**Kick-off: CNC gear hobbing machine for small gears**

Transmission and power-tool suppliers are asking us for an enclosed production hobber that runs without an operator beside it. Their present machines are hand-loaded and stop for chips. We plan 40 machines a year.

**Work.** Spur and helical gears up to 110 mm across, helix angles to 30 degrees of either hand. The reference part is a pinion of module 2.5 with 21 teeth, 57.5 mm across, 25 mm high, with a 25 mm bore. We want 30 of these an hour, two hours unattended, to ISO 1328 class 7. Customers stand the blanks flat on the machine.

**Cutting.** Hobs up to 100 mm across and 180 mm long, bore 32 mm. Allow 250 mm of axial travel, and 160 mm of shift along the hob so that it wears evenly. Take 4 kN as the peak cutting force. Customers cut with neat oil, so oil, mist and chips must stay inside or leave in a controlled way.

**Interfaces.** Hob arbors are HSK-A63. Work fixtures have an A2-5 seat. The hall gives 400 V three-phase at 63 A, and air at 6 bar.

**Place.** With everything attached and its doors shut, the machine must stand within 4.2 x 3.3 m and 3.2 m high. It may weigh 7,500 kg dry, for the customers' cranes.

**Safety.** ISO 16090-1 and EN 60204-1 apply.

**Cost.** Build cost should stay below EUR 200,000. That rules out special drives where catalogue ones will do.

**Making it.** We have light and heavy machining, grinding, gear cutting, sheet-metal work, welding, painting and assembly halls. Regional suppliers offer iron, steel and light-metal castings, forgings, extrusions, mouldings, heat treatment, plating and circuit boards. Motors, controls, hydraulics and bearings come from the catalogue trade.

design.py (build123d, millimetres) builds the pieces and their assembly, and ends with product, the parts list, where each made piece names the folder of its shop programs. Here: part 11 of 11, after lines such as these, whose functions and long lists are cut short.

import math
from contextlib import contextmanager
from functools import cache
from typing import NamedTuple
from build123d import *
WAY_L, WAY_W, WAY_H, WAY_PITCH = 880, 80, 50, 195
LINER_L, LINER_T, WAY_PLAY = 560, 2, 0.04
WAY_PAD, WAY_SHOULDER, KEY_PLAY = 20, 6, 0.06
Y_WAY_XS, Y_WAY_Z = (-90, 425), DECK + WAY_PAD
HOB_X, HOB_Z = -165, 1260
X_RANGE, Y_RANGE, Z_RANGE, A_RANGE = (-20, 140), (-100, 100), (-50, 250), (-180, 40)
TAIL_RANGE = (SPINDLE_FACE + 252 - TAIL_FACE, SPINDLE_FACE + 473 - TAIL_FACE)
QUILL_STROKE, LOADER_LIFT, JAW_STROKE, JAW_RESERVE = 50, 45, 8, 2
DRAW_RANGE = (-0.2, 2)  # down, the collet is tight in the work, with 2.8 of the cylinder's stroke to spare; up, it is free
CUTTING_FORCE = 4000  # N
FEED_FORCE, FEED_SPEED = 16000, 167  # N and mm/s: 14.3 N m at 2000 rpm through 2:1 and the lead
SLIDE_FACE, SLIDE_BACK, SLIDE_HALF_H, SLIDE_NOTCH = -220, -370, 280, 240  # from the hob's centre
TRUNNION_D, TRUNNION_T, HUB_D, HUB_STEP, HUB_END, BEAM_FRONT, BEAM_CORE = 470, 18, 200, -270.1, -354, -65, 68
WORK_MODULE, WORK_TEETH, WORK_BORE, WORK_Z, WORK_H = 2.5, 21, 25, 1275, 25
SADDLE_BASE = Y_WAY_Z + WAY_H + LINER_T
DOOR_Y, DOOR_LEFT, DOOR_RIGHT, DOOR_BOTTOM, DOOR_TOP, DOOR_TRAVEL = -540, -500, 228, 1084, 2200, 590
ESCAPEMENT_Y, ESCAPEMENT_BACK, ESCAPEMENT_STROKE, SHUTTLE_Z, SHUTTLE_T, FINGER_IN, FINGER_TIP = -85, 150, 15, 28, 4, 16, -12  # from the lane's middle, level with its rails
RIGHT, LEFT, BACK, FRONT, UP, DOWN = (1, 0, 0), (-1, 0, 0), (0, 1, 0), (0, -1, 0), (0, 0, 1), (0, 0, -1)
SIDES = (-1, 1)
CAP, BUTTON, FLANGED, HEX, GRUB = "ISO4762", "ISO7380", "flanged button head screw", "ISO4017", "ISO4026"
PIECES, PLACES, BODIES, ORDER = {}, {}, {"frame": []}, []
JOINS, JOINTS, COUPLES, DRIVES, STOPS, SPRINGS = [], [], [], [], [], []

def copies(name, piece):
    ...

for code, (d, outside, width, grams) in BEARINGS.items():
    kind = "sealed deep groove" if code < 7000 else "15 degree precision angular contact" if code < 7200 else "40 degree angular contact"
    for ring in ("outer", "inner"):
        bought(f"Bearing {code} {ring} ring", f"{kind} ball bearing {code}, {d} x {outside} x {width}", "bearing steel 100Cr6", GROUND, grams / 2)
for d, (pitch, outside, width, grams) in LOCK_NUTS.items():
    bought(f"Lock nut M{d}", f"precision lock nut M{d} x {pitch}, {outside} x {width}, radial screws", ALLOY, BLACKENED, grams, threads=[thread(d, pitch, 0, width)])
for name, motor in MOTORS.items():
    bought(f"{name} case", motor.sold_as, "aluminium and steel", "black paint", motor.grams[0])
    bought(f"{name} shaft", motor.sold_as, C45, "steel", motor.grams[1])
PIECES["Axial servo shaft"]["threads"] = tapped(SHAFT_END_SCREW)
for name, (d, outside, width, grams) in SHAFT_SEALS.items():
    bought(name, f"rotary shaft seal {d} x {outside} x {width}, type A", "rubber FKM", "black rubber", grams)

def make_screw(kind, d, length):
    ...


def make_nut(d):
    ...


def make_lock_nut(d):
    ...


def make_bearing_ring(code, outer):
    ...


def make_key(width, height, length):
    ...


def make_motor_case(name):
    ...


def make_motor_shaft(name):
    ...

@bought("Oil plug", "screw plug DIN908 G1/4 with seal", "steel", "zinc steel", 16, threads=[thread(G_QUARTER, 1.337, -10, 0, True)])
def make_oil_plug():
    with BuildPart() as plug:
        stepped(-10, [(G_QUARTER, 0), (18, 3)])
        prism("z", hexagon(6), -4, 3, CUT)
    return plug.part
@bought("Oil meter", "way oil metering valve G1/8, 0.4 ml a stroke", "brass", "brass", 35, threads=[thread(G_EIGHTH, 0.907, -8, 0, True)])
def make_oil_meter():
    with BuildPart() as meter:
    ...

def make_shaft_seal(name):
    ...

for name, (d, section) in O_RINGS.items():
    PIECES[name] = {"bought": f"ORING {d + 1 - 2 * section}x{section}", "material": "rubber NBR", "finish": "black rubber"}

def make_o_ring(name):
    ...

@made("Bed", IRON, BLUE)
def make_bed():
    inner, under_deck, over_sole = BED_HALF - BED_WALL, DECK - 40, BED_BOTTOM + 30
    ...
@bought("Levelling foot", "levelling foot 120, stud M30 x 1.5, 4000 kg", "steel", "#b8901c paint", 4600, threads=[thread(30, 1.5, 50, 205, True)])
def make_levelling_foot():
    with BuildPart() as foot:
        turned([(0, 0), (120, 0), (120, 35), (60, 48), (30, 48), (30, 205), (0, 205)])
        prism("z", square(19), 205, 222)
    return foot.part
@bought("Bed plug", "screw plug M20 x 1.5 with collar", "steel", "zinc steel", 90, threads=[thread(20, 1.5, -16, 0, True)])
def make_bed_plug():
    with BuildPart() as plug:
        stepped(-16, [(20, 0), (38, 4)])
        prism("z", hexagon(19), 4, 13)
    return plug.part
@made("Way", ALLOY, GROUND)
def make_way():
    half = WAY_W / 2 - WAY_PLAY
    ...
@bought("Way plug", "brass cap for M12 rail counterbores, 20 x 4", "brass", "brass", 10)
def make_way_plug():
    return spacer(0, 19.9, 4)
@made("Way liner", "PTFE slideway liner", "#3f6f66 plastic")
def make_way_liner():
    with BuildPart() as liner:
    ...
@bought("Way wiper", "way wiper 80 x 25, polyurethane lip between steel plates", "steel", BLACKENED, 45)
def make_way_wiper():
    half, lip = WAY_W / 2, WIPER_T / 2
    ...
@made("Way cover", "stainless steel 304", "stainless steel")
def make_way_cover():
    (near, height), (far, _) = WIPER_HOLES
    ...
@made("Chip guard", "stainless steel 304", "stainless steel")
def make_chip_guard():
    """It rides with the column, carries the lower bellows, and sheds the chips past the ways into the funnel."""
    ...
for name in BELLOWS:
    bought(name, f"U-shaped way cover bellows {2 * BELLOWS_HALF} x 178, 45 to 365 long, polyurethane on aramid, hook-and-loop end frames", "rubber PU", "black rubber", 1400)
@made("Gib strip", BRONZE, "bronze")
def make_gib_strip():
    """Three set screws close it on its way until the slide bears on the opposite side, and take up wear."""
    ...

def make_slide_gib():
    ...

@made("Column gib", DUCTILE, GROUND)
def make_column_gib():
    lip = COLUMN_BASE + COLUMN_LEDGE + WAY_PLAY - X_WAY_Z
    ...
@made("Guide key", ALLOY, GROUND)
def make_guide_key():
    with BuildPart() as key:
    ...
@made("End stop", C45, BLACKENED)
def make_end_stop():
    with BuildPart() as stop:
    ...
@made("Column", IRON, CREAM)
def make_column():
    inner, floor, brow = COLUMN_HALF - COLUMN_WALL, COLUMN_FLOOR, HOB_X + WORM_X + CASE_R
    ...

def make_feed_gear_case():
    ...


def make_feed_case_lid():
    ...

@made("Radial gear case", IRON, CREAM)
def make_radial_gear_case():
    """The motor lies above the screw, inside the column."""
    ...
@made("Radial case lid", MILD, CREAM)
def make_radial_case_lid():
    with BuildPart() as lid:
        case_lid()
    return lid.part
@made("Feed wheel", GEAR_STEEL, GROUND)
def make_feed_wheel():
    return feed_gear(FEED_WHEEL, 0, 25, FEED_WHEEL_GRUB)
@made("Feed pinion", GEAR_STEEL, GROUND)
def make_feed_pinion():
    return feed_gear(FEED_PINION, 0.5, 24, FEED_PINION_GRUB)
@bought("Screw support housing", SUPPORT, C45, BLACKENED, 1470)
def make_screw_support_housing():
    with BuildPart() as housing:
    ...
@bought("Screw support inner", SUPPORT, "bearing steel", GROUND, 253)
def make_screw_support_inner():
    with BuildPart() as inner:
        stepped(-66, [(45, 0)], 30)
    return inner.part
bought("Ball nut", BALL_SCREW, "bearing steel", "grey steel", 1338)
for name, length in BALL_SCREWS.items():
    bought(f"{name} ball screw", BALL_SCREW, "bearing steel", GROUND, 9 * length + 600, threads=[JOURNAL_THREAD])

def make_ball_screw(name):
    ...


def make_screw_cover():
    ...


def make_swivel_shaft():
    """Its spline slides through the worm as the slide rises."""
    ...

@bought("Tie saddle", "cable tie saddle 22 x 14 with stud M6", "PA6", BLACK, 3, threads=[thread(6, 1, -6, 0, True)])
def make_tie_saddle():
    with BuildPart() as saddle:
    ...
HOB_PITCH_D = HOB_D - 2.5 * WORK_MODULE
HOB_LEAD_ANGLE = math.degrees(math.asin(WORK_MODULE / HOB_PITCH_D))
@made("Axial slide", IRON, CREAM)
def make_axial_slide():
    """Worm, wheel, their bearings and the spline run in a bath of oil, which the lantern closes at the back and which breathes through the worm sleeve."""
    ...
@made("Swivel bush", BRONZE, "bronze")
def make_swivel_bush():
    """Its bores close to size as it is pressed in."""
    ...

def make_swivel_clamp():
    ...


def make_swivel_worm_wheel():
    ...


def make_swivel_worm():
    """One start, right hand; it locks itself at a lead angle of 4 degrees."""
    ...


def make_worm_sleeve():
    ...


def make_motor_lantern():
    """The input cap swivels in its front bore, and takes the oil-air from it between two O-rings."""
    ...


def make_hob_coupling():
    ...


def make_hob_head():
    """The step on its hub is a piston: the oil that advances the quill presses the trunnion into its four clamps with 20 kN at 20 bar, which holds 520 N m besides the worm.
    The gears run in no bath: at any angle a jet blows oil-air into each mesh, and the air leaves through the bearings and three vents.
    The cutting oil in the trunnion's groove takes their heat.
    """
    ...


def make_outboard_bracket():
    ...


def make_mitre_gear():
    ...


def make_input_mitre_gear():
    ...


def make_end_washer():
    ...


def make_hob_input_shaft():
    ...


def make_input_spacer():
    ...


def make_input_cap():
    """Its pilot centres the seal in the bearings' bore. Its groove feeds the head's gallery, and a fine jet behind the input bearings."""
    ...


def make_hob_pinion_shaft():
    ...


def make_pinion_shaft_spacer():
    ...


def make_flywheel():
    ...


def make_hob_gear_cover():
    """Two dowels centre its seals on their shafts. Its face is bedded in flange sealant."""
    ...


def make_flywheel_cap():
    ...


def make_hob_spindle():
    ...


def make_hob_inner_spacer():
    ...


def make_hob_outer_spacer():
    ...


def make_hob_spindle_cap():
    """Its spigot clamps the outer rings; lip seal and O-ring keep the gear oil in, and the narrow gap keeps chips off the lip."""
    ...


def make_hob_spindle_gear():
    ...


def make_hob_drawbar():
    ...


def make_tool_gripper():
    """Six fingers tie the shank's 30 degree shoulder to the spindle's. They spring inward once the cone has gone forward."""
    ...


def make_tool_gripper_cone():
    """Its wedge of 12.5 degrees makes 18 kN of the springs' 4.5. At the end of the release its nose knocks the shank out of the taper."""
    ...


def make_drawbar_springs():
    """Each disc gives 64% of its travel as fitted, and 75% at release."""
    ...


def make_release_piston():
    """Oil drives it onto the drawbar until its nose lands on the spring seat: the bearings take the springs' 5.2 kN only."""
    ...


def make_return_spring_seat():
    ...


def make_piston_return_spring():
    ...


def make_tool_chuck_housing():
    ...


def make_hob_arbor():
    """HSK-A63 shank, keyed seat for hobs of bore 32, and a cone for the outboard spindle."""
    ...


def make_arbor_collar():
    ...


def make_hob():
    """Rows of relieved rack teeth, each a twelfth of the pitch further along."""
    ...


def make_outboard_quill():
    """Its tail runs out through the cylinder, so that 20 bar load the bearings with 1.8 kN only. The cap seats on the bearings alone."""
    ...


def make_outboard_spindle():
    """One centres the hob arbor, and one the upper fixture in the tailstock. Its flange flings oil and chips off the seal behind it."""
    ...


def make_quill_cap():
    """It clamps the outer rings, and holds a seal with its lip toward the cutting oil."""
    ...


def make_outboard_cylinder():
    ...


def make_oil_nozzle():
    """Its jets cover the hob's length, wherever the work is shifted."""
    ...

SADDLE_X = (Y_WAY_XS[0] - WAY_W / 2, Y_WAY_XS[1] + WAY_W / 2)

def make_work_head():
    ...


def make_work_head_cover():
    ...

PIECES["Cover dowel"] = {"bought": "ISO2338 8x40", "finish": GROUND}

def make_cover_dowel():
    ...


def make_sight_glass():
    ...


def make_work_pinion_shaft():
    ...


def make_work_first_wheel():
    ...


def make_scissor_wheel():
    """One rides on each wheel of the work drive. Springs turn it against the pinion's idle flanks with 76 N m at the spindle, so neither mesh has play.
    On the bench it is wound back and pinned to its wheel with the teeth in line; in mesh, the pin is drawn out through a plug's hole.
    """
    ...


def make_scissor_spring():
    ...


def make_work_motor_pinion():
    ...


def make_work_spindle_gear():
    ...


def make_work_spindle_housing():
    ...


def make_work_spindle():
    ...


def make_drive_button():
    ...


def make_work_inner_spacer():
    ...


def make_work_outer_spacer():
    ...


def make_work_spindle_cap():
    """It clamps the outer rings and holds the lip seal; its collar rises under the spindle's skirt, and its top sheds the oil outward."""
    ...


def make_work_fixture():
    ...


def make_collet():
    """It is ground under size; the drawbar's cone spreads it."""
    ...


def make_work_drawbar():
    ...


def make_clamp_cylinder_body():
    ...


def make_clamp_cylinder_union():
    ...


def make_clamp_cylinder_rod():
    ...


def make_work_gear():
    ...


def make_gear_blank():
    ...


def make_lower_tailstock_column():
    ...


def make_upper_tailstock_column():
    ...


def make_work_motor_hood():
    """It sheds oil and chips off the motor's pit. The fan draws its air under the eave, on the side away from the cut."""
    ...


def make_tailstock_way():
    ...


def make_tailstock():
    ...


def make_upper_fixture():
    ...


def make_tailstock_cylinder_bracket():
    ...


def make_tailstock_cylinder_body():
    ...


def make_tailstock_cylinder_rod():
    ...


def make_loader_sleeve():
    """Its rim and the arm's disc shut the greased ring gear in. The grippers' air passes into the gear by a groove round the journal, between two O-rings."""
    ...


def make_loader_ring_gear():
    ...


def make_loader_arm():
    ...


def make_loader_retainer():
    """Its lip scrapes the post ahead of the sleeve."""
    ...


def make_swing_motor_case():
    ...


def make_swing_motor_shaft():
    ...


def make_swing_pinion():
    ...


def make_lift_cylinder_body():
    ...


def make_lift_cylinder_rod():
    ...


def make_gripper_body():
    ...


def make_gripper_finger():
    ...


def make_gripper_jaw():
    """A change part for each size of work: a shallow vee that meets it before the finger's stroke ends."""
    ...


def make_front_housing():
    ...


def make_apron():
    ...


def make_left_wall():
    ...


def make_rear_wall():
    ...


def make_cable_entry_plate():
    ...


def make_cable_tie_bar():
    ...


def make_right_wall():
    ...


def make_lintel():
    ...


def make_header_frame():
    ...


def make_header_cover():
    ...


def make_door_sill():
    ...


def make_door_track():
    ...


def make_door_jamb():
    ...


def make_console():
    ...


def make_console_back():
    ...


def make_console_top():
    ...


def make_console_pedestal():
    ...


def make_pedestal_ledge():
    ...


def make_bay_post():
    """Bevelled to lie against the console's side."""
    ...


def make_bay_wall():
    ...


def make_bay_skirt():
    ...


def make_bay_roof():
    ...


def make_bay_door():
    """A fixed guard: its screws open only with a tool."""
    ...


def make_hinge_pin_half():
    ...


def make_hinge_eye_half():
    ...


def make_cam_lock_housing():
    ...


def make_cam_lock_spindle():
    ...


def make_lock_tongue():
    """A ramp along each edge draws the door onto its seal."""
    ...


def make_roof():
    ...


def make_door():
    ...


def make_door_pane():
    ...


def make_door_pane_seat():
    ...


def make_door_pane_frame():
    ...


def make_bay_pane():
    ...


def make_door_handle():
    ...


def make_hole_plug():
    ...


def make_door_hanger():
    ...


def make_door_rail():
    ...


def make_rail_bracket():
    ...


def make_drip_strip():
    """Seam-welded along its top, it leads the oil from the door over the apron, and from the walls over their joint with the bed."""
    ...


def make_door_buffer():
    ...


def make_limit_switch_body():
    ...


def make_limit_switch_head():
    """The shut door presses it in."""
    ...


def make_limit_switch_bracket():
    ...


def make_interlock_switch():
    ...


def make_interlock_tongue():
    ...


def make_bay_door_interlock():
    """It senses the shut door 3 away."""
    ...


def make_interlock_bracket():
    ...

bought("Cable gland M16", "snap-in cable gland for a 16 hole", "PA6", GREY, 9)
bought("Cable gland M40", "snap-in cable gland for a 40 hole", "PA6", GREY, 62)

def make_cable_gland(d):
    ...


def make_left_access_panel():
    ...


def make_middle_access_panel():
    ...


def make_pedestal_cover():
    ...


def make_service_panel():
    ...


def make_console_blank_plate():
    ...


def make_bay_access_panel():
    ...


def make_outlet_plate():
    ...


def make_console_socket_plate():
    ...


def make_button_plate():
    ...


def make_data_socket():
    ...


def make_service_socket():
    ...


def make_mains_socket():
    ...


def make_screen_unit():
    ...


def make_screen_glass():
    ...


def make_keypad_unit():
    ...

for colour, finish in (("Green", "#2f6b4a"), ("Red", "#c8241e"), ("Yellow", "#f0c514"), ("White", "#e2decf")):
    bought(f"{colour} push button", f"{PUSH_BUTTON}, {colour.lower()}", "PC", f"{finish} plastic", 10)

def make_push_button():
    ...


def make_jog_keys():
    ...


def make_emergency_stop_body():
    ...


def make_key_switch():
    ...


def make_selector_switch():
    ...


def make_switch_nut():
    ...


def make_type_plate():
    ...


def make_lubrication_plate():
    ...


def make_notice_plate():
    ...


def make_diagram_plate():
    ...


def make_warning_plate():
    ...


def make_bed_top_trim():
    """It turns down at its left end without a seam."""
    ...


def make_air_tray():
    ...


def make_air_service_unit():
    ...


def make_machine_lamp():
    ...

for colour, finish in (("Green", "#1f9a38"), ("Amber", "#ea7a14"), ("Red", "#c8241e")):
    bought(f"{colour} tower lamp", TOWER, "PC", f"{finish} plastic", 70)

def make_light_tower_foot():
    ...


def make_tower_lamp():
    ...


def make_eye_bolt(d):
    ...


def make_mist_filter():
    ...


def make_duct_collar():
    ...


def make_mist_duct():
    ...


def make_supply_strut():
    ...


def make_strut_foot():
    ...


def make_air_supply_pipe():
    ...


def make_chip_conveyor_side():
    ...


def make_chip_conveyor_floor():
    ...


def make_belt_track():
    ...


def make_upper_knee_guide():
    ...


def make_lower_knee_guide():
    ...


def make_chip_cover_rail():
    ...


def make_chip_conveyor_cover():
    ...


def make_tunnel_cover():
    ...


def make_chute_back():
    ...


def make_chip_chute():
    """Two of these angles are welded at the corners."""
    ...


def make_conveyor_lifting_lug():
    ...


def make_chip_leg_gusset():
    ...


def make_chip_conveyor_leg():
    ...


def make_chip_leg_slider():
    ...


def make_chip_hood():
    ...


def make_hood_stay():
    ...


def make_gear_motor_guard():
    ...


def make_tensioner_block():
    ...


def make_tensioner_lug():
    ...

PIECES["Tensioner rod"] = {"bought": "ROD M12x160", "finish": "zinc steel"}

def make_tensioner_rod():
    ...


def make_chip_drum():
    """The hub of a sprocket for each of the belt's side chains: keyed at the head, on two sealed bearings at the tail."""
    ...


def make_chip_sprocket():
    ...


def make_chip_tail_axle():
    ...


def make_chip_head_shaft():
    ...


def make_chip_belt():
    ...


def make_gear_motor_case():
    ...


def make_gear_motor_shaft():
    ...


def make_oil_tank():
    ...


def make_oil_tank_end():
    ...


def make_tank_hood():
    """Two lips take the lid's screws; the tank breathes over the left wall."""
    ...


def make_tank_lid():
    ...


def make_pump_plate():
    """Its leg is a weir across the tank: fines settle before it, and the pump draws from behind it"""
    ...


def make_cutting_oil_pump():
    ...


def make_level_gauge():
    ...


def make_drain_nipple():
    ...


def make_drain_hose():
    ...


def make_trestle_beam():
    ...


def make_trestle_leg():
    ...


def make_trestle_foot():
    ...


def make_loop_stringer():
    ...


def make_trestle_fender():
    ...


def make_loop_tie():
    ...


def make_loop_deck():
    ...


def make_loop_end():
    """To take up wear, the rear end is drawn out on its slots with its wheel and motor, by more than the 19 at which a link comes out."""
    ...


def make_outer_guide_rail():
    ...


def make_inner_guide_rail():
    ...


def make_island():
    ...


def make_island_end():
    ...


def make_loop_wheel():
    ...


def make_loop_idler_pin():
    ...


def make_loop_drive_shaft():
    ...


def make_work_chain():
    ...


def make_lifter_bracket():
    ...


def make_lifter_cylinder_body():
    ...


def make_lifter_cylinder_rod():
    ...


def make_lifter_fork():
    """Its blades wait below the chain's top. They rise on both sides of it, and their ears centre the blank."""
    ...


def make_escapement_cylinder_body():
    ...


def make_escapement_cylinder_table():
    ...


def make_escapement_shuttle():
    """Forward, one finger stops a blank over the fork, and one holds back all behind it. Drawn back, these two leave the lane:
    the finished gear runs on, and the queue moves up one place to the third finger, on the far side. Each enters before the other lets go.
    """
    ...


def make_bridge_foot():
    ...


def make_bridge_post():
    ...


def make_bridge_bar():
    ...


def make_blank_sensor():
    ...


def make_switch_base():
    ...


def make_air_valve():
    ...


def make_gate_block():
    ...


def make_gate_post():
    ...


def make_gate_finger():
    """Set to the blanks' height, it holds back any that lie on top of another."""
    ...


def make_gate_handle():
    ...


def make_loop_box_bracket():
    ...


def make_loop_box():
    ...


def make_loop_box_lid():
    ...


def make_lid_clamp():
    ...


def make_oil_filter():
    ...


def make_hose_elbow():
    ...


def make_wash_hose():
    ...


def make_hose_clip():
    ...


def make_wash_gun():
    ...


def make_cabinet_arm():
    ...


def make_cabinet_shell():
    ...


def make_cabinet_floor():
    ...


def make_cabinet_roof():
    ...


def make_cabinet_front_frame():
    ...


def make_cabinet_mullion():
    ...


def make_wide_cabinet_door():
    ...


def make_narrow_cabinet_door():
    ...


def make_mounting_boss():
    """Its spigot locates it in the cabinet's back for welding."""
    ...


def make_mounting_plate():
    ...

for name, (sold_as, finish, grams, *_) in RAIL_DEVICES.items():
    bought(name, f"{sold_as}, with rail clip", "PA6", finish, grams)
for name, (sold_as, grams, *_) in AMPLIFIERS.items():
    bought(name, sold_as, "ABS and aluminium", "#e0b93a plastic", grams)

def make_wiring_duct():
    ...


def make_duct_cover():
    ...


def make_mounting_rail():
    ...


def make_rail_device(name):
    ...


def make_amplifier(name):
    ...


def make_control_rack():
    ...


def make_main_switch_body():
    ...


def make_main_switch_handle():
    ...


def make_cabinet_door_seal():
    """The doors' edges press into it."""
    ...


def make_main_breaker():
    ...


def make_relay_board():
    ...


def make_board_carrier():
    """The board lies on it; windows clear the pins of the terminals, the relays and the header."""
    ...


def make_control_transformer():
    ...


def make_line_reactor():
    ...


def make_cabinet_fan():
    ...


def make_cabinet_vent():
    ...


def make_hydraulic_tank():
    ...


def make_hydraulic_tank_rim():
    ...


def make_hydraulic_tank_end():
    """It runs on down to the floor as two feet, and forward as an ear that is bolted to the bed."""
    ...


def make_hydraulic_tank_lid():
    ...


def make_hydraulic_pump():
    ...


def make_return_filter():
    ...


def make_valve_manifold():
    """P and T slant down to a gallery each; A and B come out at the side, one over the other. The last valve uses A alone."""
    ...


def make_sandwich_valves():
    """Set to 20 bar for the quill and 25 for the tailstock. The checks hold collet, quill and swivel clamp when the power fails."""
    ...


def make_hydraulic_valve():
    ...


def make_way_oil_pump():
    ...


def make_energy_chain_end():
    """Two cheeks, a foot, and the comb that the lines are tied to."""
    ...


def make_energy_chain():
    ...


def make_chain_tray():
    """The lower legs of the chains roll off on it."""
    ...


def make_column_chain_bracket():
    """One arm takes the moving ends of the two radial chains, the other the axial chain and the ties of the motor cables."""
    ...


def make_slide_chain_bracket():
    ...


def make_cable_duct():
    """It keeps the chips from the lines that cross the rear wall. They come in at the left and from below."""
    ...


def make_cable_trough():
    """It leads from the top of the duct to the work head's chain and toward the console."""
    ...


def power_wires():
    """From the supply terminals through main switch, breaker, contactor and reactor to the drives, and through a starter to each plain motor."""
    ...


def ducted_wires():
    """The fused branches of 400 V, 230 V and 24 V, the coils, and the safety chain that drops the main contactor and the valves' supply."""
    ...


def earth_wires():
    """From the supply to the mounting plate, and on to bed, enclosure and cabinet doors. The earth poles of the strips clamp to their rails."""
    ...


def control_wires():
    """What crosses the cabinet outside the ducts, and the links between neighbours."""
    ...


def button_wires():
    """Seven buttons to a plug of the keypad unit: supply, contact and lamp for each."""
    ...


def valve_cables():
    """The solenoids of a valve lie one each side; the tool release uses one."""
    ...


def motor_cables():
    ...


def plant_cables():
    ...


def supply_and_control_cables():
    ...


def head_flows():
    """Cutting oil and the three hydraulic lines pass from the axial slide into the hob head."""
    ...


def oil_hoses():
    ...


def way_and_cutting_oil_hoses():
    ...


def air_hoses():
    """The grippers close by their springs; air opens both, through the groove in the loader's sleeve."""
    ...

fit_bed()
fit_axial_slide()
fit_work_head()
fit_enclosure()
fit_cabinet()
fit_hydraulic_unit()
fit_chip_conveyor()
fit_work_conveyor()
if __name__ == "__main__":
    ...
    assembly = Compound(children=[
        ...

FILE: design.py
        *copies("Hob head", make_hob_head()),  # Hob head
        *copies("Hob pinion shaft", make_hob_pinion_shaft()),  # Hob pinion shaft
        *copies("Bearing 7210 outer ring", make_bearing_ring(7210, outer=True)),  # Bearing 7210 outer ring
        *copies("Bearing 7210 inner ring", make_bearing_ring(7210, outer=False)),  # Bearing 7210 inner ring
        *copies("Pinion shaft spacer", make_pinion_shaft_spacer()),  # Pinion shaft spacer
        *copies("Mitre gear", make_mitre_gear()),  # Mitre gear
        *copies("Input mitre gear", make_input_mitre_gear()),  # Input mitre gear
        *copies("End washer", make_end_washer()),  # End washer
        *copies("Hob input shaft", make_hob_input_shaft()),  # Hob input shaft
        *copies("Input spacer", make_input_spacer()),  # Input spacer
        *copies("Input cap", make_input_cap()),  # Input cap
        *copies("Hob spindle", make_hob_spindle()),  # Hob spindle
        *copies("Hob spindle cap", make_hob_spindle_cap()),  # Hob spindle cap
        *copies("Bearing 7014 outer ring", make_bearing_ring(7014, outer=True)),  # Bearing 7014 outer ring
        *copies("Bearing 7014 inner ring", make_bearing_ring(7014, outer=False)),  # Bearing 7014 inner ring
        *copies("Hob inner spacer", make_hob_inner_spacer()),  # Hob inner spacer
        *copies("Hob outer spacer", make_hob_outer_spacer()),  # Hob outer spacer
        *copies("Lock nut M70", make_lock_nut(70)),  # Lock nut M70
        *copies("Key 18x11x36", make_key(18, 11, 36)),  # Key 18x11x36
        *copies("Hob spindle gear", make_hob_spindle_gear()),  # Hob spindle gear
        *copies("Lock nut M60", make_lock_nut(60)),  # Lock nut M60
        *copies("Hob arbor", make_hob_arbor()),  # Hob arbor
        *copies("Arbor collar", make_arbor_collar()),  # Arbor collar
        *copies("Hob", make_hob()),  # Hob
        *copies("Hob gear cover", make_hob_gear_cover()),  # Hob gear cover
        *copies("Hob drawbar", make_hob_drawbar()),  # Hob drawbar
        *copies("Drawbar springs", make_drawbar_springs()),  # Drawbar springs
        *copies("Tool gripper", make_tool_gripper()),  # Tool gripper
        *copies("Tool gripper cone", make_tool_gripper_cone()),  # Tool gripper cone
        *copies("Release piston", make_release_piston()),  # Release piston
        *copies("Shaft seal", make_shaft_seal("Shaft seal")),  # Shaft seal
        *copies("Hob nose seal", make_shaft_seal("Hob nose seal")),  # Hob nose seal
        *copies("Work nose seal", make_shaft_seal("Work nose seal")),  # Work nose seal
        *copies("Tool chuck housing", make_tool_chuck_housing()),  # Tool chuck housing
        *copies("Piston return spring", make_piston_return_spring()),  # Piston return spring
        *copies("Return spring seat", make_return_spring_seat()),  # Return spring seat
        *copies("Flywheel", make_flywheel()),  # Flywheel
        *copies("Flywheel cap", make_flywheel_cap()),  # Flywheel cap
        *copies("Outboard bracket", make_outboard_bracket()),  # Outboard bracket
        *copies("Outboard quill", make_outboard_quill()),  # Outboard quill
        *copies("Piston seal", make_o_ring("Piston seal")),  # Piston seal
        *copies("Quill seal", make_o_ring("Quill seal")),  # Quill seal
        *copies("Spigot seal", make_o_ring("Spigot seal")),  # Spigot seal
        *copies("Release seal", make_o_ring("Release seal")),  # Release seal
        *copies("Hub seal", make_o_ring("Hub seal")),  # Hub seal
        *copies("Collar seal", make_o_ring("Collar seal")),  # Collar seal
        *copies("Air port seal", make_o_ring("Air port seal")),  # Air port seal
        *copies("Outboard spindle", make_outboard_spindle()),  # Outboard spindle
        *copies("Lock nut M40", make_lock_nut(40)),  # Lock nut M40
        *copies("Quill cap", make_quill_cap()),  # Quill cap
        *copies("Outboard cylinder", make_outboard_cylinder()),  # Outboard cylinder
        *copies("Oil nozzle", make_oil_nozzle()),  # Oil nozzle
        *copies("Swivel worm wheel", make_swivel_worm_wheel()),  # Swivel worm wheel
        *copies("Swivel clamp", make_swivel_clamp()),  # Swivel clamp
        *copies("Swivel worm", make_swivel_worm()),  # Swivel worm
        *copies("Worm sleeve", make_worm_sleeve()),  # Worm sleeve
        *copies("Key 12x8x32", make_key(12, 8, 32)),  # Key 12x8x32
        *copies("Hob coupling", make_hob_coupling()),  # Hob coupling
        *copies("Motor lantern", make_motor_lantern()),  # Motor lantern
        *copies("Hob motor case", make_motor_case("Hob motor")),  # Hob motor case
        *copies("Hob motor shaft", make_motor_shaft("Hob motor")),  # Hob motor shaft
        *copies("Slide gib", make_slide_gib()),  # Slide gib
        *copies("Feed gear case", make_feed_gear_case()),  # Feed gear case
        *copies("Axial ball screw", make_ball_screw("Axial")),  # Axial ball screw
        *copies("Feed case lid", make_feed_case_lid()),  # Feed case lid
        *copies("Axial servo case", make_motor_case("Axial servo")),  # Axial servo case
        *copies("Axial servo shaft", make_motor_shaft("Axial servo")),  # Axial servo shaft
        *copies("Screw cover", make_screw_cover()),  # Screw cover
        *copies("Swivel shaft", make_swivel_shaft()),  # Swivel shaft
        *copies("Work head", make_work_head()),  # Work head
        *copies("Cover dowel", make_cover_dowel()),  # Cover dowel
        *copies("Sight glass", make_sight_glass()),  # Sight glass
        *copies("Work pinion shaft", make_work_pinion_shaft()),  # Work pinion shaft
        *copies("Work first wheel", make_work_first_wheel()),  # Work first wheel
        *copies("Scissor wheel", make_scissor_wheel()),  # Scissor wheel
        *copies("Scissor spring", make_scissor_spring()),  # Scissor spring
        *copies("Work head cover", make_work_head_cover()),  # Work head cover
        *copies("Work spindle housing", make_work_spindle_housing()),  # Work spindle housing
        *copies("Work spindle", make_work_spindle()),  # Work spindle
        *copies("Drive button", make_drive_button()),  # Drive button
        *copies("Work spindle cap", make_work_spindle_cap()),  # Work spindle cap
        *copies("Bearing 7018 outer ring", make_bearing_ring(7018, outer=True)),  # Bearing 7018 outer ring
        *copies("Bearing 7018 inner ring", make_bearing_ring(7018, outer=False)),  # Bearing 7018 inner ring
        *copies("Work inner spacer", make_work_inner_spacer()),  # Work inner spacer
        *copies("Work outer spacer", make_work_outer_spacer()),  # Work outer spacer
        *copies("Lock nut M90", make_lock_nut(90)),  # Lock nut M90
        *copies("Work spindle gear", make_work_spindle_gear()),  # Work spindle gear
        *copies("Clamp cylinder body", make_clamp_cylinder_body()),  # Clamp cylinder body
        *copies("Clamp cylinder rod", make_clamp_cylinder_rod()),  # Clamp cylinder rod
        *copies("Clamp cylinder union", make_clamp_cylinder_union()),  # Clamp cylinder union
        *copies("Work fixture", make_work_fixture()),  # Work fixture
        *copies("Collet", make_collet()),  # Collet
        *copies("Work drawbar", make_work_drawbar()),  # Work drawbar
        *copies("Work gear", make_work_gear()),  # Work gear
        *copies("Work motor case", make_motor_case("Work motor")),  # Work motor case
        *copies("Work motor shaft", make_motor_shaft("Work motor")),  # Work motor shaft
        *copies("Work motor pinion", make_work_motor_pinion()),  # Work motor pinion
        *copies("Lower tailstock column", make_lower_tailstock_column()),  # Lower tailstock column
        *copies("Lift cylinder body", make_lift_cylinder_body()),  # Lift cylinder body
        *copies("Lift cylinder rod", make_lift_cylinder_rod()),  # Lift cylinder rod
        *copies("Loader sleeve", make_loader_sleeve()),  # Loader sleeve
        *copies("Swing motor case", make_swing_motor_case()),  # Swing motor case
        *copies("Swing motor shaft", make_swing_motor_shaft()),  # Swing motor shaft
        *copies("Swing pinion", make_swing_pinion()),  # Swing pinion
        *copies("Loader ring gear", make_loader_ring_gear()),  # Loader ring gear
        *copies("Loader arm", make_loader_arm()),  # Loader arm
        *copies("Gripper body", make_gripper_body()),  # Gripper body
        *copies("Gripper finger", make_gripper_finger()),  # Gripper finger
        *copies("Gripper jaw", make_gripper_jaw()),  # Gripper jaw
        *copies("Loader retainer", make_loader_retainer()),  # Loader retainer
        *copies("Upper tailstock column", make_upper_tailstock_column()),  # Upper tailstock column
        *copies("Work motor hood", make_work_motor_hood()),  # Work motor hood
        *copies("Tailstock way", make_tailstock_way()),  # Tailstock way
        *copies("Tailstock", make_tailstock()),  # Tailstock
        *copies("Upper fixture", make_upper_fixture()),  # Upper fixture
        *copies("Tailstock cylinder bracket", make_tailstock_cylinder_bracket()),  # Tailstock cylinder bracket
        *copies("Tailstock cylinder body", make_tailstock_cylinder_body()),  # Tailstock cylinder body
        *copies("Tailstock cylinder rod", make_tailstock_cylinder_rod()),  # Tailstock cylinder rod
        *copies("Right wall", make_right_wall()),  # Right wall
        *copies("Apron", make_apron()),  # Apron
        *copies("Left wall", make_left_wall()),  # Left wall
        *copies("Rear wall", make_rear_wall()),  # Rear wall
        *copies("Cable tie bar", make_cable_tie_bar()),  # Cable tie bar
        *copies("Cable duct", make_cable_duct()),  # Cable duct
        *copies("Cable trough", make_cable_trough()),  # Cable trough
        *copies("Chain tray", make_chain_tray()),  # Chain tray
        *copies("Column chain bracket", make_column_chain_bracket()),  # Column chain bracket
        *copies("Slide chain bracket", make_slide_chain_bracket()),  # Slide chain bracket
        *copies("Energy chain", make_energy_chain()),  # Energy chain
        *copies("Energy chain end", make_energy_chain_end()),  # Energy chain end
        *copies("Door sill", make_door_sill()),  # Door sill
        *copies("Console pedestal", make_console_pedestal()),  # Console pedestal
        *copies("Pedestal ledge", make_pedestal_ledge()),  # Pedestal ledge
        *copies("Console", make_console()),  # Console
        *copies("Console back", make_console_back()),  # Console back
        *copies("Console top", make_console_top()),  # Console top
        *copies("Lintel", make_lintel()),  # Lintel
        *copies("Door jamb", make_door_jamb()),  # Door jamb
        *copies("Bay post", make_bay_post()),  # Bay post
        *copies("Front housing", make_front_housing()),  # Front housing
        *copies("Header frame", make_header_frame()),  # Header frame
        *copies("Cable entry plate", make_cable_entry_plate()),  # Cable entry plate
        *copies("Air valve", make_air_valve()),  # Air valve
        *copies("Door track", make_door_track()),  # Door track
        *copies("Door buffer", make_door_buffer()),  # Door buffer
        *copies("Door", make_door()),  # Door
        *copies("Door pane seat", make_door_pane_seat()),  # Door pane seat
        *copies("Door pane", make_door_pane()),  # Door pane
        *copies("Door pane frame", make_door_pane_frame()),  # Door pane frame
        *copies("Hole plug", make_hole_plug()),  # Hole plug
        *copies("Door hanger", make_door_hanger()),  # Door hanger
        *copies("Door rail", make_door_rail()),  # Door rail
        *copies("Rail bracket", make_rail_bracket()),  # Rail bracket
        *copies("Drip strip", make_drip_strip()),  # Drip strip
        *copies("Door handle", make_door_handle()),  # Door handle
        *copies("Header cover", make_header_cover()),  # Header cover
        *copies("Left access panel", make_left_access_panel()),  # Left access panel
        *copies("Middle access panel", make_middle_access_panel()),  # Middle access panel
        *copies("Outlet plate", make_outlet_plate()),  # Outlet plate
        *copies("Service socket", make_service_socket()),  # Service socket
        *copies("Mains socket", make_mains_socket()),  # Mains socket
        *copies("Service panel", make_service_panel()),  # Service panel
        *copies("Bed top trim", make_bed_top_trim()),  # Bed top trim
        *copies("Air tray", make_air_tray()),  # Air tray
        *copies("Drain nipple", make_drain_nipple()),  # Drain nipple
        *copies("Air service unit", make_air_service_unit()),  # Air service unit
        *copies("Cable gland M16", make_cable_gland(16)),  # Cable gland M16

        *copies("Short mounting rail", make_mounting_rail()),  # Short mounting rail
        *copies("Signal terminals", make_rail_device("Signal terminals")),  # Signal terminals
        *copies("Interlock bracket", make_interlock_bracket()),  # Interlock bracket
        *copies("Interlock tongue", make_interlock_tongue()),  # Interlock tongue
        *copies("Interlock switch", make_interlock_switch()),  # Interlock switch
        *copies("Screen unit", make_screen_unit()),  # Screen unit
        *copies("Screen glass", make_screen_glass()),  # Screen glass
        *copies("Keypad unit", make_keypad_unit()),  # Keypad unit
        *copies("Console blank plate", make_console_blank_plate()),  # Console blank plate
        *copies("Console socket plate", make_console_socket_plate()),  # Console socket plate
        *copies("Data socket", make_data_socket()),  # Data socket
        *copies("Button plate", make_button_plate()),  # Button plate
        *copies("Green push button", make_push_button()),  # Green push button
        *copies("Red push button", make_push_button()),  # Red push button
        *copies("Yellow push button", make_push_button()),  # Yellow push button
        *copies("White push button", make_push_button()),  # White push button
        *copies("Jog keys", make_jog_keys()),  # Jog keys
        *copies("Emergency stop body", make_emergency_stop_body()),  # Emergency stop body
        *copies("Key switch", make_key_switch()),  # Key switch
        *copies("Selector switch", make_selector_switch()),  # Selector switch
        *copies("Switch nut", make_switch_nut()),  # Switch nut
        *copies("Pedestal cover", make_pedestal_cover()),  # Pedestal cover
        *copies("Green tower lamp", make_tower_lamp()),  # Green tower lamp
        *copies("Amber tower lamp", make_tower_lamp()),  # Amber tower lamp
        *copies("Red tower lamp", make_tower_lamp()),  # Red tower lamp
        *copies("Light tower foot", make_light_tower_foot()),  # Light tower foot
        *copies("Bay wall", make_bay_wall()),  # Bay wall
        *copies("Bay roof", make_bay_roof()),  # Bay roof
        *copies("Bay skirt", make_bay_skirt()),  # Bay skirt
        *copies("Bay door", make_bay_door()),  # Bay door
        *copies("Hinge pin half", make_hinge_pin_half()),  # Hinge pin half
        *copies("Hinge eye half", make_hinge_eye_half()),  # Hinge eye half
        *copies("Cam lock housing", make_cam_lock_housing()),  # Cam lock housing
        *copies("Cam lock spindle", make_cam_lock_spindle()),  # Cam lock spindle
        *copies("Lock tongue", make_lock_tongue()),  # Lock tongue
        *copies("Bay door interlock", make_bay_door_interlock()),  # Bay door interlock
        *copies("Bay pane", make_bay_pane()),  # Bay pane
        *copies("Eye bolt M12", make_eye_bolt(12)),  # Eye bolt M12
        *copies("Nut M12", make_nut(12)),  # Nut M12
        *copies("Bay access panel", make_bay_access_panel()),  # Bay access panel
        *copies("Roof", make_roof()),  # Roof
        *copies("Duct collar", make_duct_collar()),  # Duct collar
        *copies("Machine lamp", make_machine_lamp()),  # Machine lamp
        *copies("Limit switch bracket", make_limit_switch_bracket()),  # Limit switch bracket
        *copies("Limit switch body", make_limit_switch_body()),  # Limit switch body
        *copies("Limit switch head", make_limit_switch_head()),  # Limit switch head
        *copies("Strut foot", make_strut_foot()),  # Strut foot
        *copies("Supply strut", make_supply_strut()),  # Supply strut
        *copies("Air supply pipe", make_air_supply_pipe()),  # Air supply pipe
        *copies("Mist duct", make_mist_duct()),  # Mist duct
        *copies("Mist filter", make_mist_filter()),  # Mist filter
        *copies("Type plate", make_type_plate()),  # Type plate
        *copies("Lubrication plate", make_lubrication_plate()),  # Lubrication plate
        *copies("Notice plate", make_notice_plate()),  # Notice plate
        *copies("Diagram plate", make_diagram_plate()),  # Diagram plate
        *copies("Warning plate", make_warning_plate()),  # Warning plate
        *copies("Cabinet arm", make_cabinet_arm()),  # Cabinet arm
        *copies("Cabinet floor", make_cabinet_floor()),  # Cabinet floor
        *copies("Cabinet shell", make_cabinet_shell()),  # Cabinet shell
        *copies("Mounting boss", make_mounting_boss()),  # Mounting boss
        *copies("Cabinet roof", make_cabinet_roof()),  # Cabinet roof
        *copies("Cabinet front frame", make_cabinet_front_frame()),  # Cabinet front frame
        *copies("Mounting plate", make_mounting_plate()),  # Mounting plate
        *copies("Wiring duct", make_wiring_duct()),  # Wiring duct
        *copies("Duct cover", make_duct_cover()),  # Duct cover
        *copies("Control supply", make_rail_device("Control supply")),  # Control supply
        *copies("Fuse holder", make_rail_device("Fuse holder")),  # Fuse holder
        *copies("Socket breaker", make_rail_device("Socket breaker")),  # Socket breaker
        *copies("Motor contactor", make_rail_device("Motor contactor")),  # Motor contactor
        *copies("Interface relay", make_rail_device("Interface relay")),  # Interface relay
        *copies("Safety relay", make_rail_device("Safety relay")),  # Safety relay
        *copies("Motor breaker", make_rail_device("Motor breaker")),  # Motor breaker
        *copies("Main contactor", make_rail_device("Main contactor")),  # Main contactor
        *copies("Supply terminals", make_rail_device("Supply terminals")),  # Supply terminals
        *copies("Main breaker", make_main_breaker()),  # Main breaker
        *copies("Board carrier", make_board_carrier()),  # Board carrier
        *copies("Relay board", make_relay_board()),  # Relay board
        *copies("Control rack", make_control_rack()),  # Control rack
        *copies("Servo amplifier", make_amplifier("Servo amplifier")),  # Servo amplifier
        *copies("Spindle amplifier", make_amplifier("Spindle amplifier")),  # Spindle amplifier
        *copies("Supply amplifier", make_amplifier("Supply amplifier")),  # Supply amplifier
        *copies("Control transformer", make_control_transformer()),  # Control transformer
        *copies("Line reactor", make_line_reactor()),  # Line reactor
        *copies("Cable gland M40", make_cable_gland(40)),  # Cable gland M40
        *copies("Main switch body", make_main_switch_body()),  # Main switch body
        *copies("Main switch handle", make_main_switch_handle()),  # Main switch handle
        *copies("Cabinet door seal", make_cabinet_door_seal()),  # Cabinet door seal
        *copies("Cabinet fan", make_cabinet_fan()),  # Cabinet fan
        *copies("Cabinet vent", make_cabinet_vent()),  # Cabinet vent
        *copies("Cabinet mullion", make_cabinet_mullion()),  # Cabinet mullion
        *copies("Wide cabinet door", make_wide_cabinet_door()),  # Wide cabinet door
        *copies("Narrow cabinet door", make_narrow_cabinet_door()),  # Narrow cabinet door
        *copies("Hydraulic tank", make_hydraulic_tank()),  # Hydraulic tank
        *copies("Hydraulic tank rim", make_hydraulic_tank_rim()),  # Hydraulic tank rim
        *copies("Hydraulic tank end", make_hydraulic_tank_end()),  # Hydraulic tank end
        *copies("Level gauge", make_level_gauge()),  # Level gauge
        *copies("Hydraulic tank lid", make_hydraulic_tank_lid()),  # Hydraulic tank lid
        *copies("Hydraulic pump", make_hydraulic_pump()),  # Hydraulic pump
        *copies("Return filter", make_return_filter()),  # Return filter
        *copies("Valve manifold", make_valve_manifold()),  # Valve manifold
        *copies("Hydraulic valve", make_hydraulic_valve()),  # Hydraulic valve
        *copies("Sandwich valves", make_sandwich_valves()),  # Sandwich valves
        *copies("Way oil pump", make_way_oil_pump()),  # Way oil pump
        *copies("Oil tank", make_oil_tank()),  # Oil tank
        *copies("Oil tank end", make_oil_tank_end()),  # Oil tank end
        *copies("Tank hood", make_tank_hood()),  # Tank hood
        *copies("Pump plate", make_pump_plate()),  # Pump plate
        *copies("Tank lid", make_tank_lid()),  # Tank lid
        *copies("Cutting oil pump", make_cutting_oil_pump()),  # Cutting oil pump
        *copies("Chip conveyor floor", make_chip_conveyor_floor()),  # Chip conveyor floor
        *copies("Chip conveyor side", make_chip_conveyor_side()),  # Chip conveyor side
        *copies("Lower knee guide", make_lower_knee_guide()),  # Lower knee guide
        *copies("Belt track", make_belt_track()),  # Belt track
        *copies("Upper knee guide", make_upper_knee_guide()),  # Upper knee guide
        *copies("Chip cover rail", make_chip_cover_rail()),  # Chip cover rail
        *copies("Chip leg gusset", make_chip_leg_gusset()),  # Chip leg gusset
        *copies("Conveyor lifting lug", make_conveyor_lifting_lug()),  # Conveyor lifting lug
        *copies("Tensioner lug", make_tensioner_lug()),  # Tensioner lug
        *copies("Chute back", make_chute_back()),  # Chute back
        *copies("Chip conveyor leg", make_chip_conveyor_leg()),  # Chip conveyor leg
        *copies("Chip leg slider", make_chip_leg_slider()),  # Chip leg slider
        *copies("Chip tail axle", make_chip_tail_axle()),  # Chip tail axle
        *copies("Chip sprocket", make_chip_sprocket()),  # Chip sprocket
        *copies("Chip drum", make_chip_drum()),  # Chip drum
        *copies("Chip head shaft", make_chip_head_shaft()),  # Chip head shaft
        *copies("Chip belt", make_chip_belt()),  # Chip belt
        *copies("Tensioner block", make_tensioner_block()),  # Tensioner block
        *copies("Bearing 6205 outer ring", make_bearing_ring(6205, outer=True)),  # Bearing 6205 outer ring
        *copies("Bearing 6205 inner ring", make_bearing_ring(6205, outer=False)),  # Bearing 6205 inner ring
        *copies("Tensioner rod", make_tensioner_rod()),  # Tensioner rod
        *copies("Gear motor case", make_gear_motor_case()),  # Gear motor case
        *copies("Gear motor shaft", make_gear_motor_shaft()),  # Gear motor shaft
        *copies("Chip conveyor cover", make_chip_conveyor_cover()),  # Chip conveyor cover
        *copies("Hood stay", make_hood_stay()),  # Hood stay
        *copies("Tunnel cover", make_tunnel_cover()),  # Tunnel cover
        *copies("Chip chute", make_chip_chute()),  # Chip chute
        *copies("Chip hood", make_chip_hood()),  # Chip hood
        *copies("Gear motor guard", make_gear_motor_guard()),  # Gear motor guard
        *copies("Drain hose", make_drain_hose()),  # Drain hose
        *copies("Oil filter", make_oil_filter()),  # Oil filter
        *copies("Hose elbow", make_hose_elbow()),  # Hose elbow
        *copies("Loop stringer", make_loop_stringer()),  # Loop stringer
        *copies("Trestle beam", make_trestle_beam()),  # Trestle beam
        *copies("Trestle leg", make_trestle_leg()),  # Trestle leg
        *copies("Trestle foot", make_trestle_foot()),  # Trestle foot
        *copies("Trestle fender", make_trestle_fender()),  # Trestle fender
        *copies("Loop box bracket", make_loop_box_bracket()),  # Loop box bracket
        *copies("Loop box", make_loop_box()),  # Loop box
        *copies("Loop deck", make_loop_deck()),  # Loop deck
        *copies("Loop end", make_loop_end()),  # Loop end
        *copies("Loop idler pin", make_loop_idler_pin()),  # Loop idler pin
        *copies("Loop wheel", make_loop_wheel()),  # Loop wheel
        *copies("Loop drive shaft", make_loop_drive_shaft()),  # Loop drive shaft
        *copies("Work chain", make_work_chain()),  # Work chain
        *copies("Outer guide rail", make_outer_guide_rail()),  # Outer guide rail
        *copies("Inner guide rail", make_inner_guide_rail()),  # Inner guide rail
        *copies("Island", make_island()),  # Island
        *copies("Island end", make_island_end()),  # Island end
        *copies("Loop tie", make_loop_tie()),  # Loop tie
        *copies("Lifter bracket", make_lifter_bracket()),  # Lifter bracket
        *copies("Lifter cylinder body", make_lifter_cylinder_body()),  # Lifter cylinder body
        *copies("Lifter cylinder rod", make_lifter_cylinder_rod()),  # Lifter cylinder rod
        *copies("Lifter fork", make_lifter_fork()),  # Lifter fork
        *copies("Escapement cylinder body", make_escapement_cylinder_body()),  # Escapement cylinder body
        *copies("Escapement cylinder table", make_escapement_cylinder_table()),  # Escapement cylinder table
        *copies("Escapement shuttle", make_escapement_shuttle()),  # Escapement shuttle
        *copies("Gear blank", make_gear_blank()),  # Gear blank
        *copies("Bridge post", make_bridge_post()),  # Bridge post
        *copies("Bridge foot", make_bridge_foot()),  # Bridge foot
        *copies("Bridge bar", make_bridge_bar()),  # Bridge bar
        *copies("Switch base", make_switch_base()),  # Switch base
        *copies("Blank sensor", make_blank_sensor()),  # Blank sensor
        *copies("Gate block", make_gate_block()),  # Gate block
        *copies("Gate post", make_gate_post()),  # Gate post
        *copies("Gate finger", make_gate_finger()),  # Gate finger
        *copies("Gate handle", make_gate_handle()),  # Gate handle
        *copies("Loop box lid", make_loop_box_lid()),  # Loop box lid
        *copies("Lid clamp", make_lid_clamp()),  # Lid clamp
        *copies("Wash hose", make_wash_hose()),  # Wash hose
        *copies("Hose clip", make_hose_clip()),  # Hose clip
        *copies("Wash gun", make_wash_gun()),  # Wash gun
        *copies("Cap screw M12x60", make_screw(CAP, 12, 60)),  # Cap screw M12x60
        *copies("Cap screw M10x35", make_screw(CAP, 10, 35)),  # Cap screw M10x35
        *copies("Set screw M8x12", make_screw(GRUB, 8, 12)),  # Set screw M8x12
        *copies("Cap screw M8x30", make_screw(CAP, 8, 30)),  # Cap screw M8x30
        *copies("Cap screw M12x40", make_screw(CAP, 12, 40)),  # Cap screw M12x40
        *copies("Cap screw M6x16", make_screw(CAP, 6, 16)),  # Cap screw M6x16
        *copies("Cap screw M8x80", make_screw(CAP, 8, 80)),  # Cap screw M8x80
        *copies("Cap screw M5x30", make_screw(CAP, 5, 30)),  # Cap screw M5x30
        *copies("Stacking bolt M5x150", make_screw(CAP, 5, 150)),  # Stacking bolt M5x150
        *copies("Cap screw M5x16", make_screw(CAP, 5, 16)),  # Cap screw M5x16
        *copies("Button screw M8x16", make_screw(BUTTON, 8, 16)),  # Button screw M8x16
        *copies("Button screw M4x8", make_screw(BUTTON, 4, 8)),  # Button screw M4x8
        *copies("Button screw M5x8", make_screw(BUTTON, 5, 8)),  # Button screw M5x8
        *copies("Panel screw M6x10", make_screw(FLANGED, 6, 10)),  # Panel screw M6x10
        *copies("Button screw M4x16", make_screw(BUTTON, 4, 16)),  # Button screw M4x16
        *copies("Hexagon bolt M10x20", make_screw(HEX, 10, 20)),  # Hexagon bolt M10x20
        *copies("Hexagon bolt M12x30", make_screw(HEX, 12, 30)),  # Hexagon bolt M12x30
    ])

    full_depth = round(-HOB_X - (HOB_PITCH_D + WORK_MODULE * WORK_TEETH) / 2 - 0.3, 1)
    product = {
        "name": "CNC gear hobbing machine",
        "yearly": 40,

        "pieces": {name: PIECES[name] for name in PLACES},
        "bodies": BODIES,
        "joins": JOINS,
        "joints": JOINTS,
        "stops": STOPS,
        "couples": COUPLES,
        "followers": [{"joint": "door switch", "between": ["Limit switch head-1", "Door-1"], "toward": 1},
                      {"joint": "hob drawbar", "between": ["Hob drawbar-1", "Release piston-1"], "toward": -1}],
        "springs": SPRINGS,
        "drives": DRIVES,
        "tools": [{"on": "Work fixture-1", "at": [0, 0, WORK_Z], "payload_kg": 25}, {"on": "Hob arbor-1", "at": [HOB_X, 0, HOB_Z], "payload_kg": 15}],
        "fills": [{"in": "Oil tank-1", "of": "mineral oil", "litres": 215}, {"in": "Hydraulic tank-1", "of": "mineral oil", "litres": 45}],
        # Supplies: 400 V three-phase 63 A from the hall to main switch and breaker; from there 600 V DC 50 A (main contactor, reactor, supply amplifier),
        #   230 V 3.5 A (control transformer) and 24 V 20 A (control supply).
        # Amplifiers: the hob, work, x, y, z, a and loader swing motors, each on one cable with its encoder pair; that of z also feeds the brake, and that of the work motor its fan.
        # Motor breaker and contactor: hydraulic pump, cutting oil pump, chip belt, work chain, mist filter.
        # 230 V: way oil pump and cabinet fan on fuses, the mains socket on a 30 mA residual current breaker.
        # Relay board: five hydraulic valves, lifter and gripper valves, brake, lamp and light tower.
        # Control rack: amplifiers, screen and keypad on data cables; door switch and queue sensor by the console cable; the blank sensor and
        #   the switches of lifter and oil pressure and the lifter's second coil with the air valve cables, and so the escapement's valve and switch;
        #   the air pressure switch along the left wall; the tailstock's transducer and the
        #   loader's lift switch with their hoses.
        # Safety relay, which drops the main contactor: stop button, door interlock and bay door interlock.
        "cables": [],
        "harnesses": [*motor_cables(), *plant_cables(), *supply_and_control_cables(), *oil_hoses(), *air_hoses(), *way_and_cutting_oil_hoses(),
                      *valve_cables(), *earth_wires(), *power_wires(), *ducted_wires(), *control_wires(), *button_wires()],
        "order": ORDER,
        "tolerances": {
            "together": [["Work head", "Work head cover"], ["Hob head", "Hob gear cover"]],
            "Bed": {"features": [{"at": [x - side * (WAY_W / 2 - WAY_PLAY), 0, Y_WAY_Z + WAY_SHOULDER / 2], "place": 0.035} for side, x in zip(SIDES, Y_WAY_XS)]},
            "Work head": {"features": [{"at": [x, 0, SADDLE_BASE + 30], "place": 0.015} for x in SADDLE_X]},
            "Hob head": {"features": [{"at": [SLIDE_FACE + TRUNNION_T, 0, TRUNNION_D / 2 - 10], "place": 0.03}]},
        },
        "show": [
            {"move": {"door": DOOR_TRAVEL, "z axis": 120, "a axis": 25, "y axis": -60, "work chain": 45, "escapement": ESCAPEMENT_STROKE}, "seconds": 1.0},
            {"move": {"z axis": -10, "a axis": -round(HOB_LEAD_ANGLE, 2), "y axis": 0, "work chain": 90, "escapement": 0}, "seconds": 0.9},
            {"move": {"x axis": full_depth, "drawbar": DRAW_RANGE[0]}, "seconds": 0.7},
            {"move": {"z axis": 55, "b axis": 360 * WORK_TEETH, "c axis": 360, "chip belt": 110}, "seconds": 1.9, "steady": True},
            {"move": {"x axis": 0, "tailstock": TAIL_RANGE[1], "drawbar": DRAW_RANGE[1], "loader lift": LOADER_LIFT}, "seconds": 0.9},
            {"move": {"loader swing": 180, "z axis": 200, "blank lifter": 100}, "seconds": 1.1},
        ],
        "spec": {
            "grams": 6800000,  # without oil
            "volts": 400,
            "watts": 30000,
            "mates": [["Hob spindle-1", "HSK-A63 spindle"], ["Work spindle-1", "A2-5 nose"]],
            "loads": [{"on": "Hob-1", "newtons": CUTTING_FORCE, "way": list(UP)}, {"on": "Work fixture-1", "newtons": CUTTING_FORCE, "way": list(DOWN)}],
            "work": [{"drive": axis, "by": "motor", "out": axis, "travel": high - low, "newtons": CUTTING_FORCE, "rated": FEED_FORCE}
                     for axis, (low, high) in (("x axis", X_RANGE), ("y axis", Y_RANGE), ("z axis", Z_RANGE))],
            "flows": head_flows(),
        },
    }
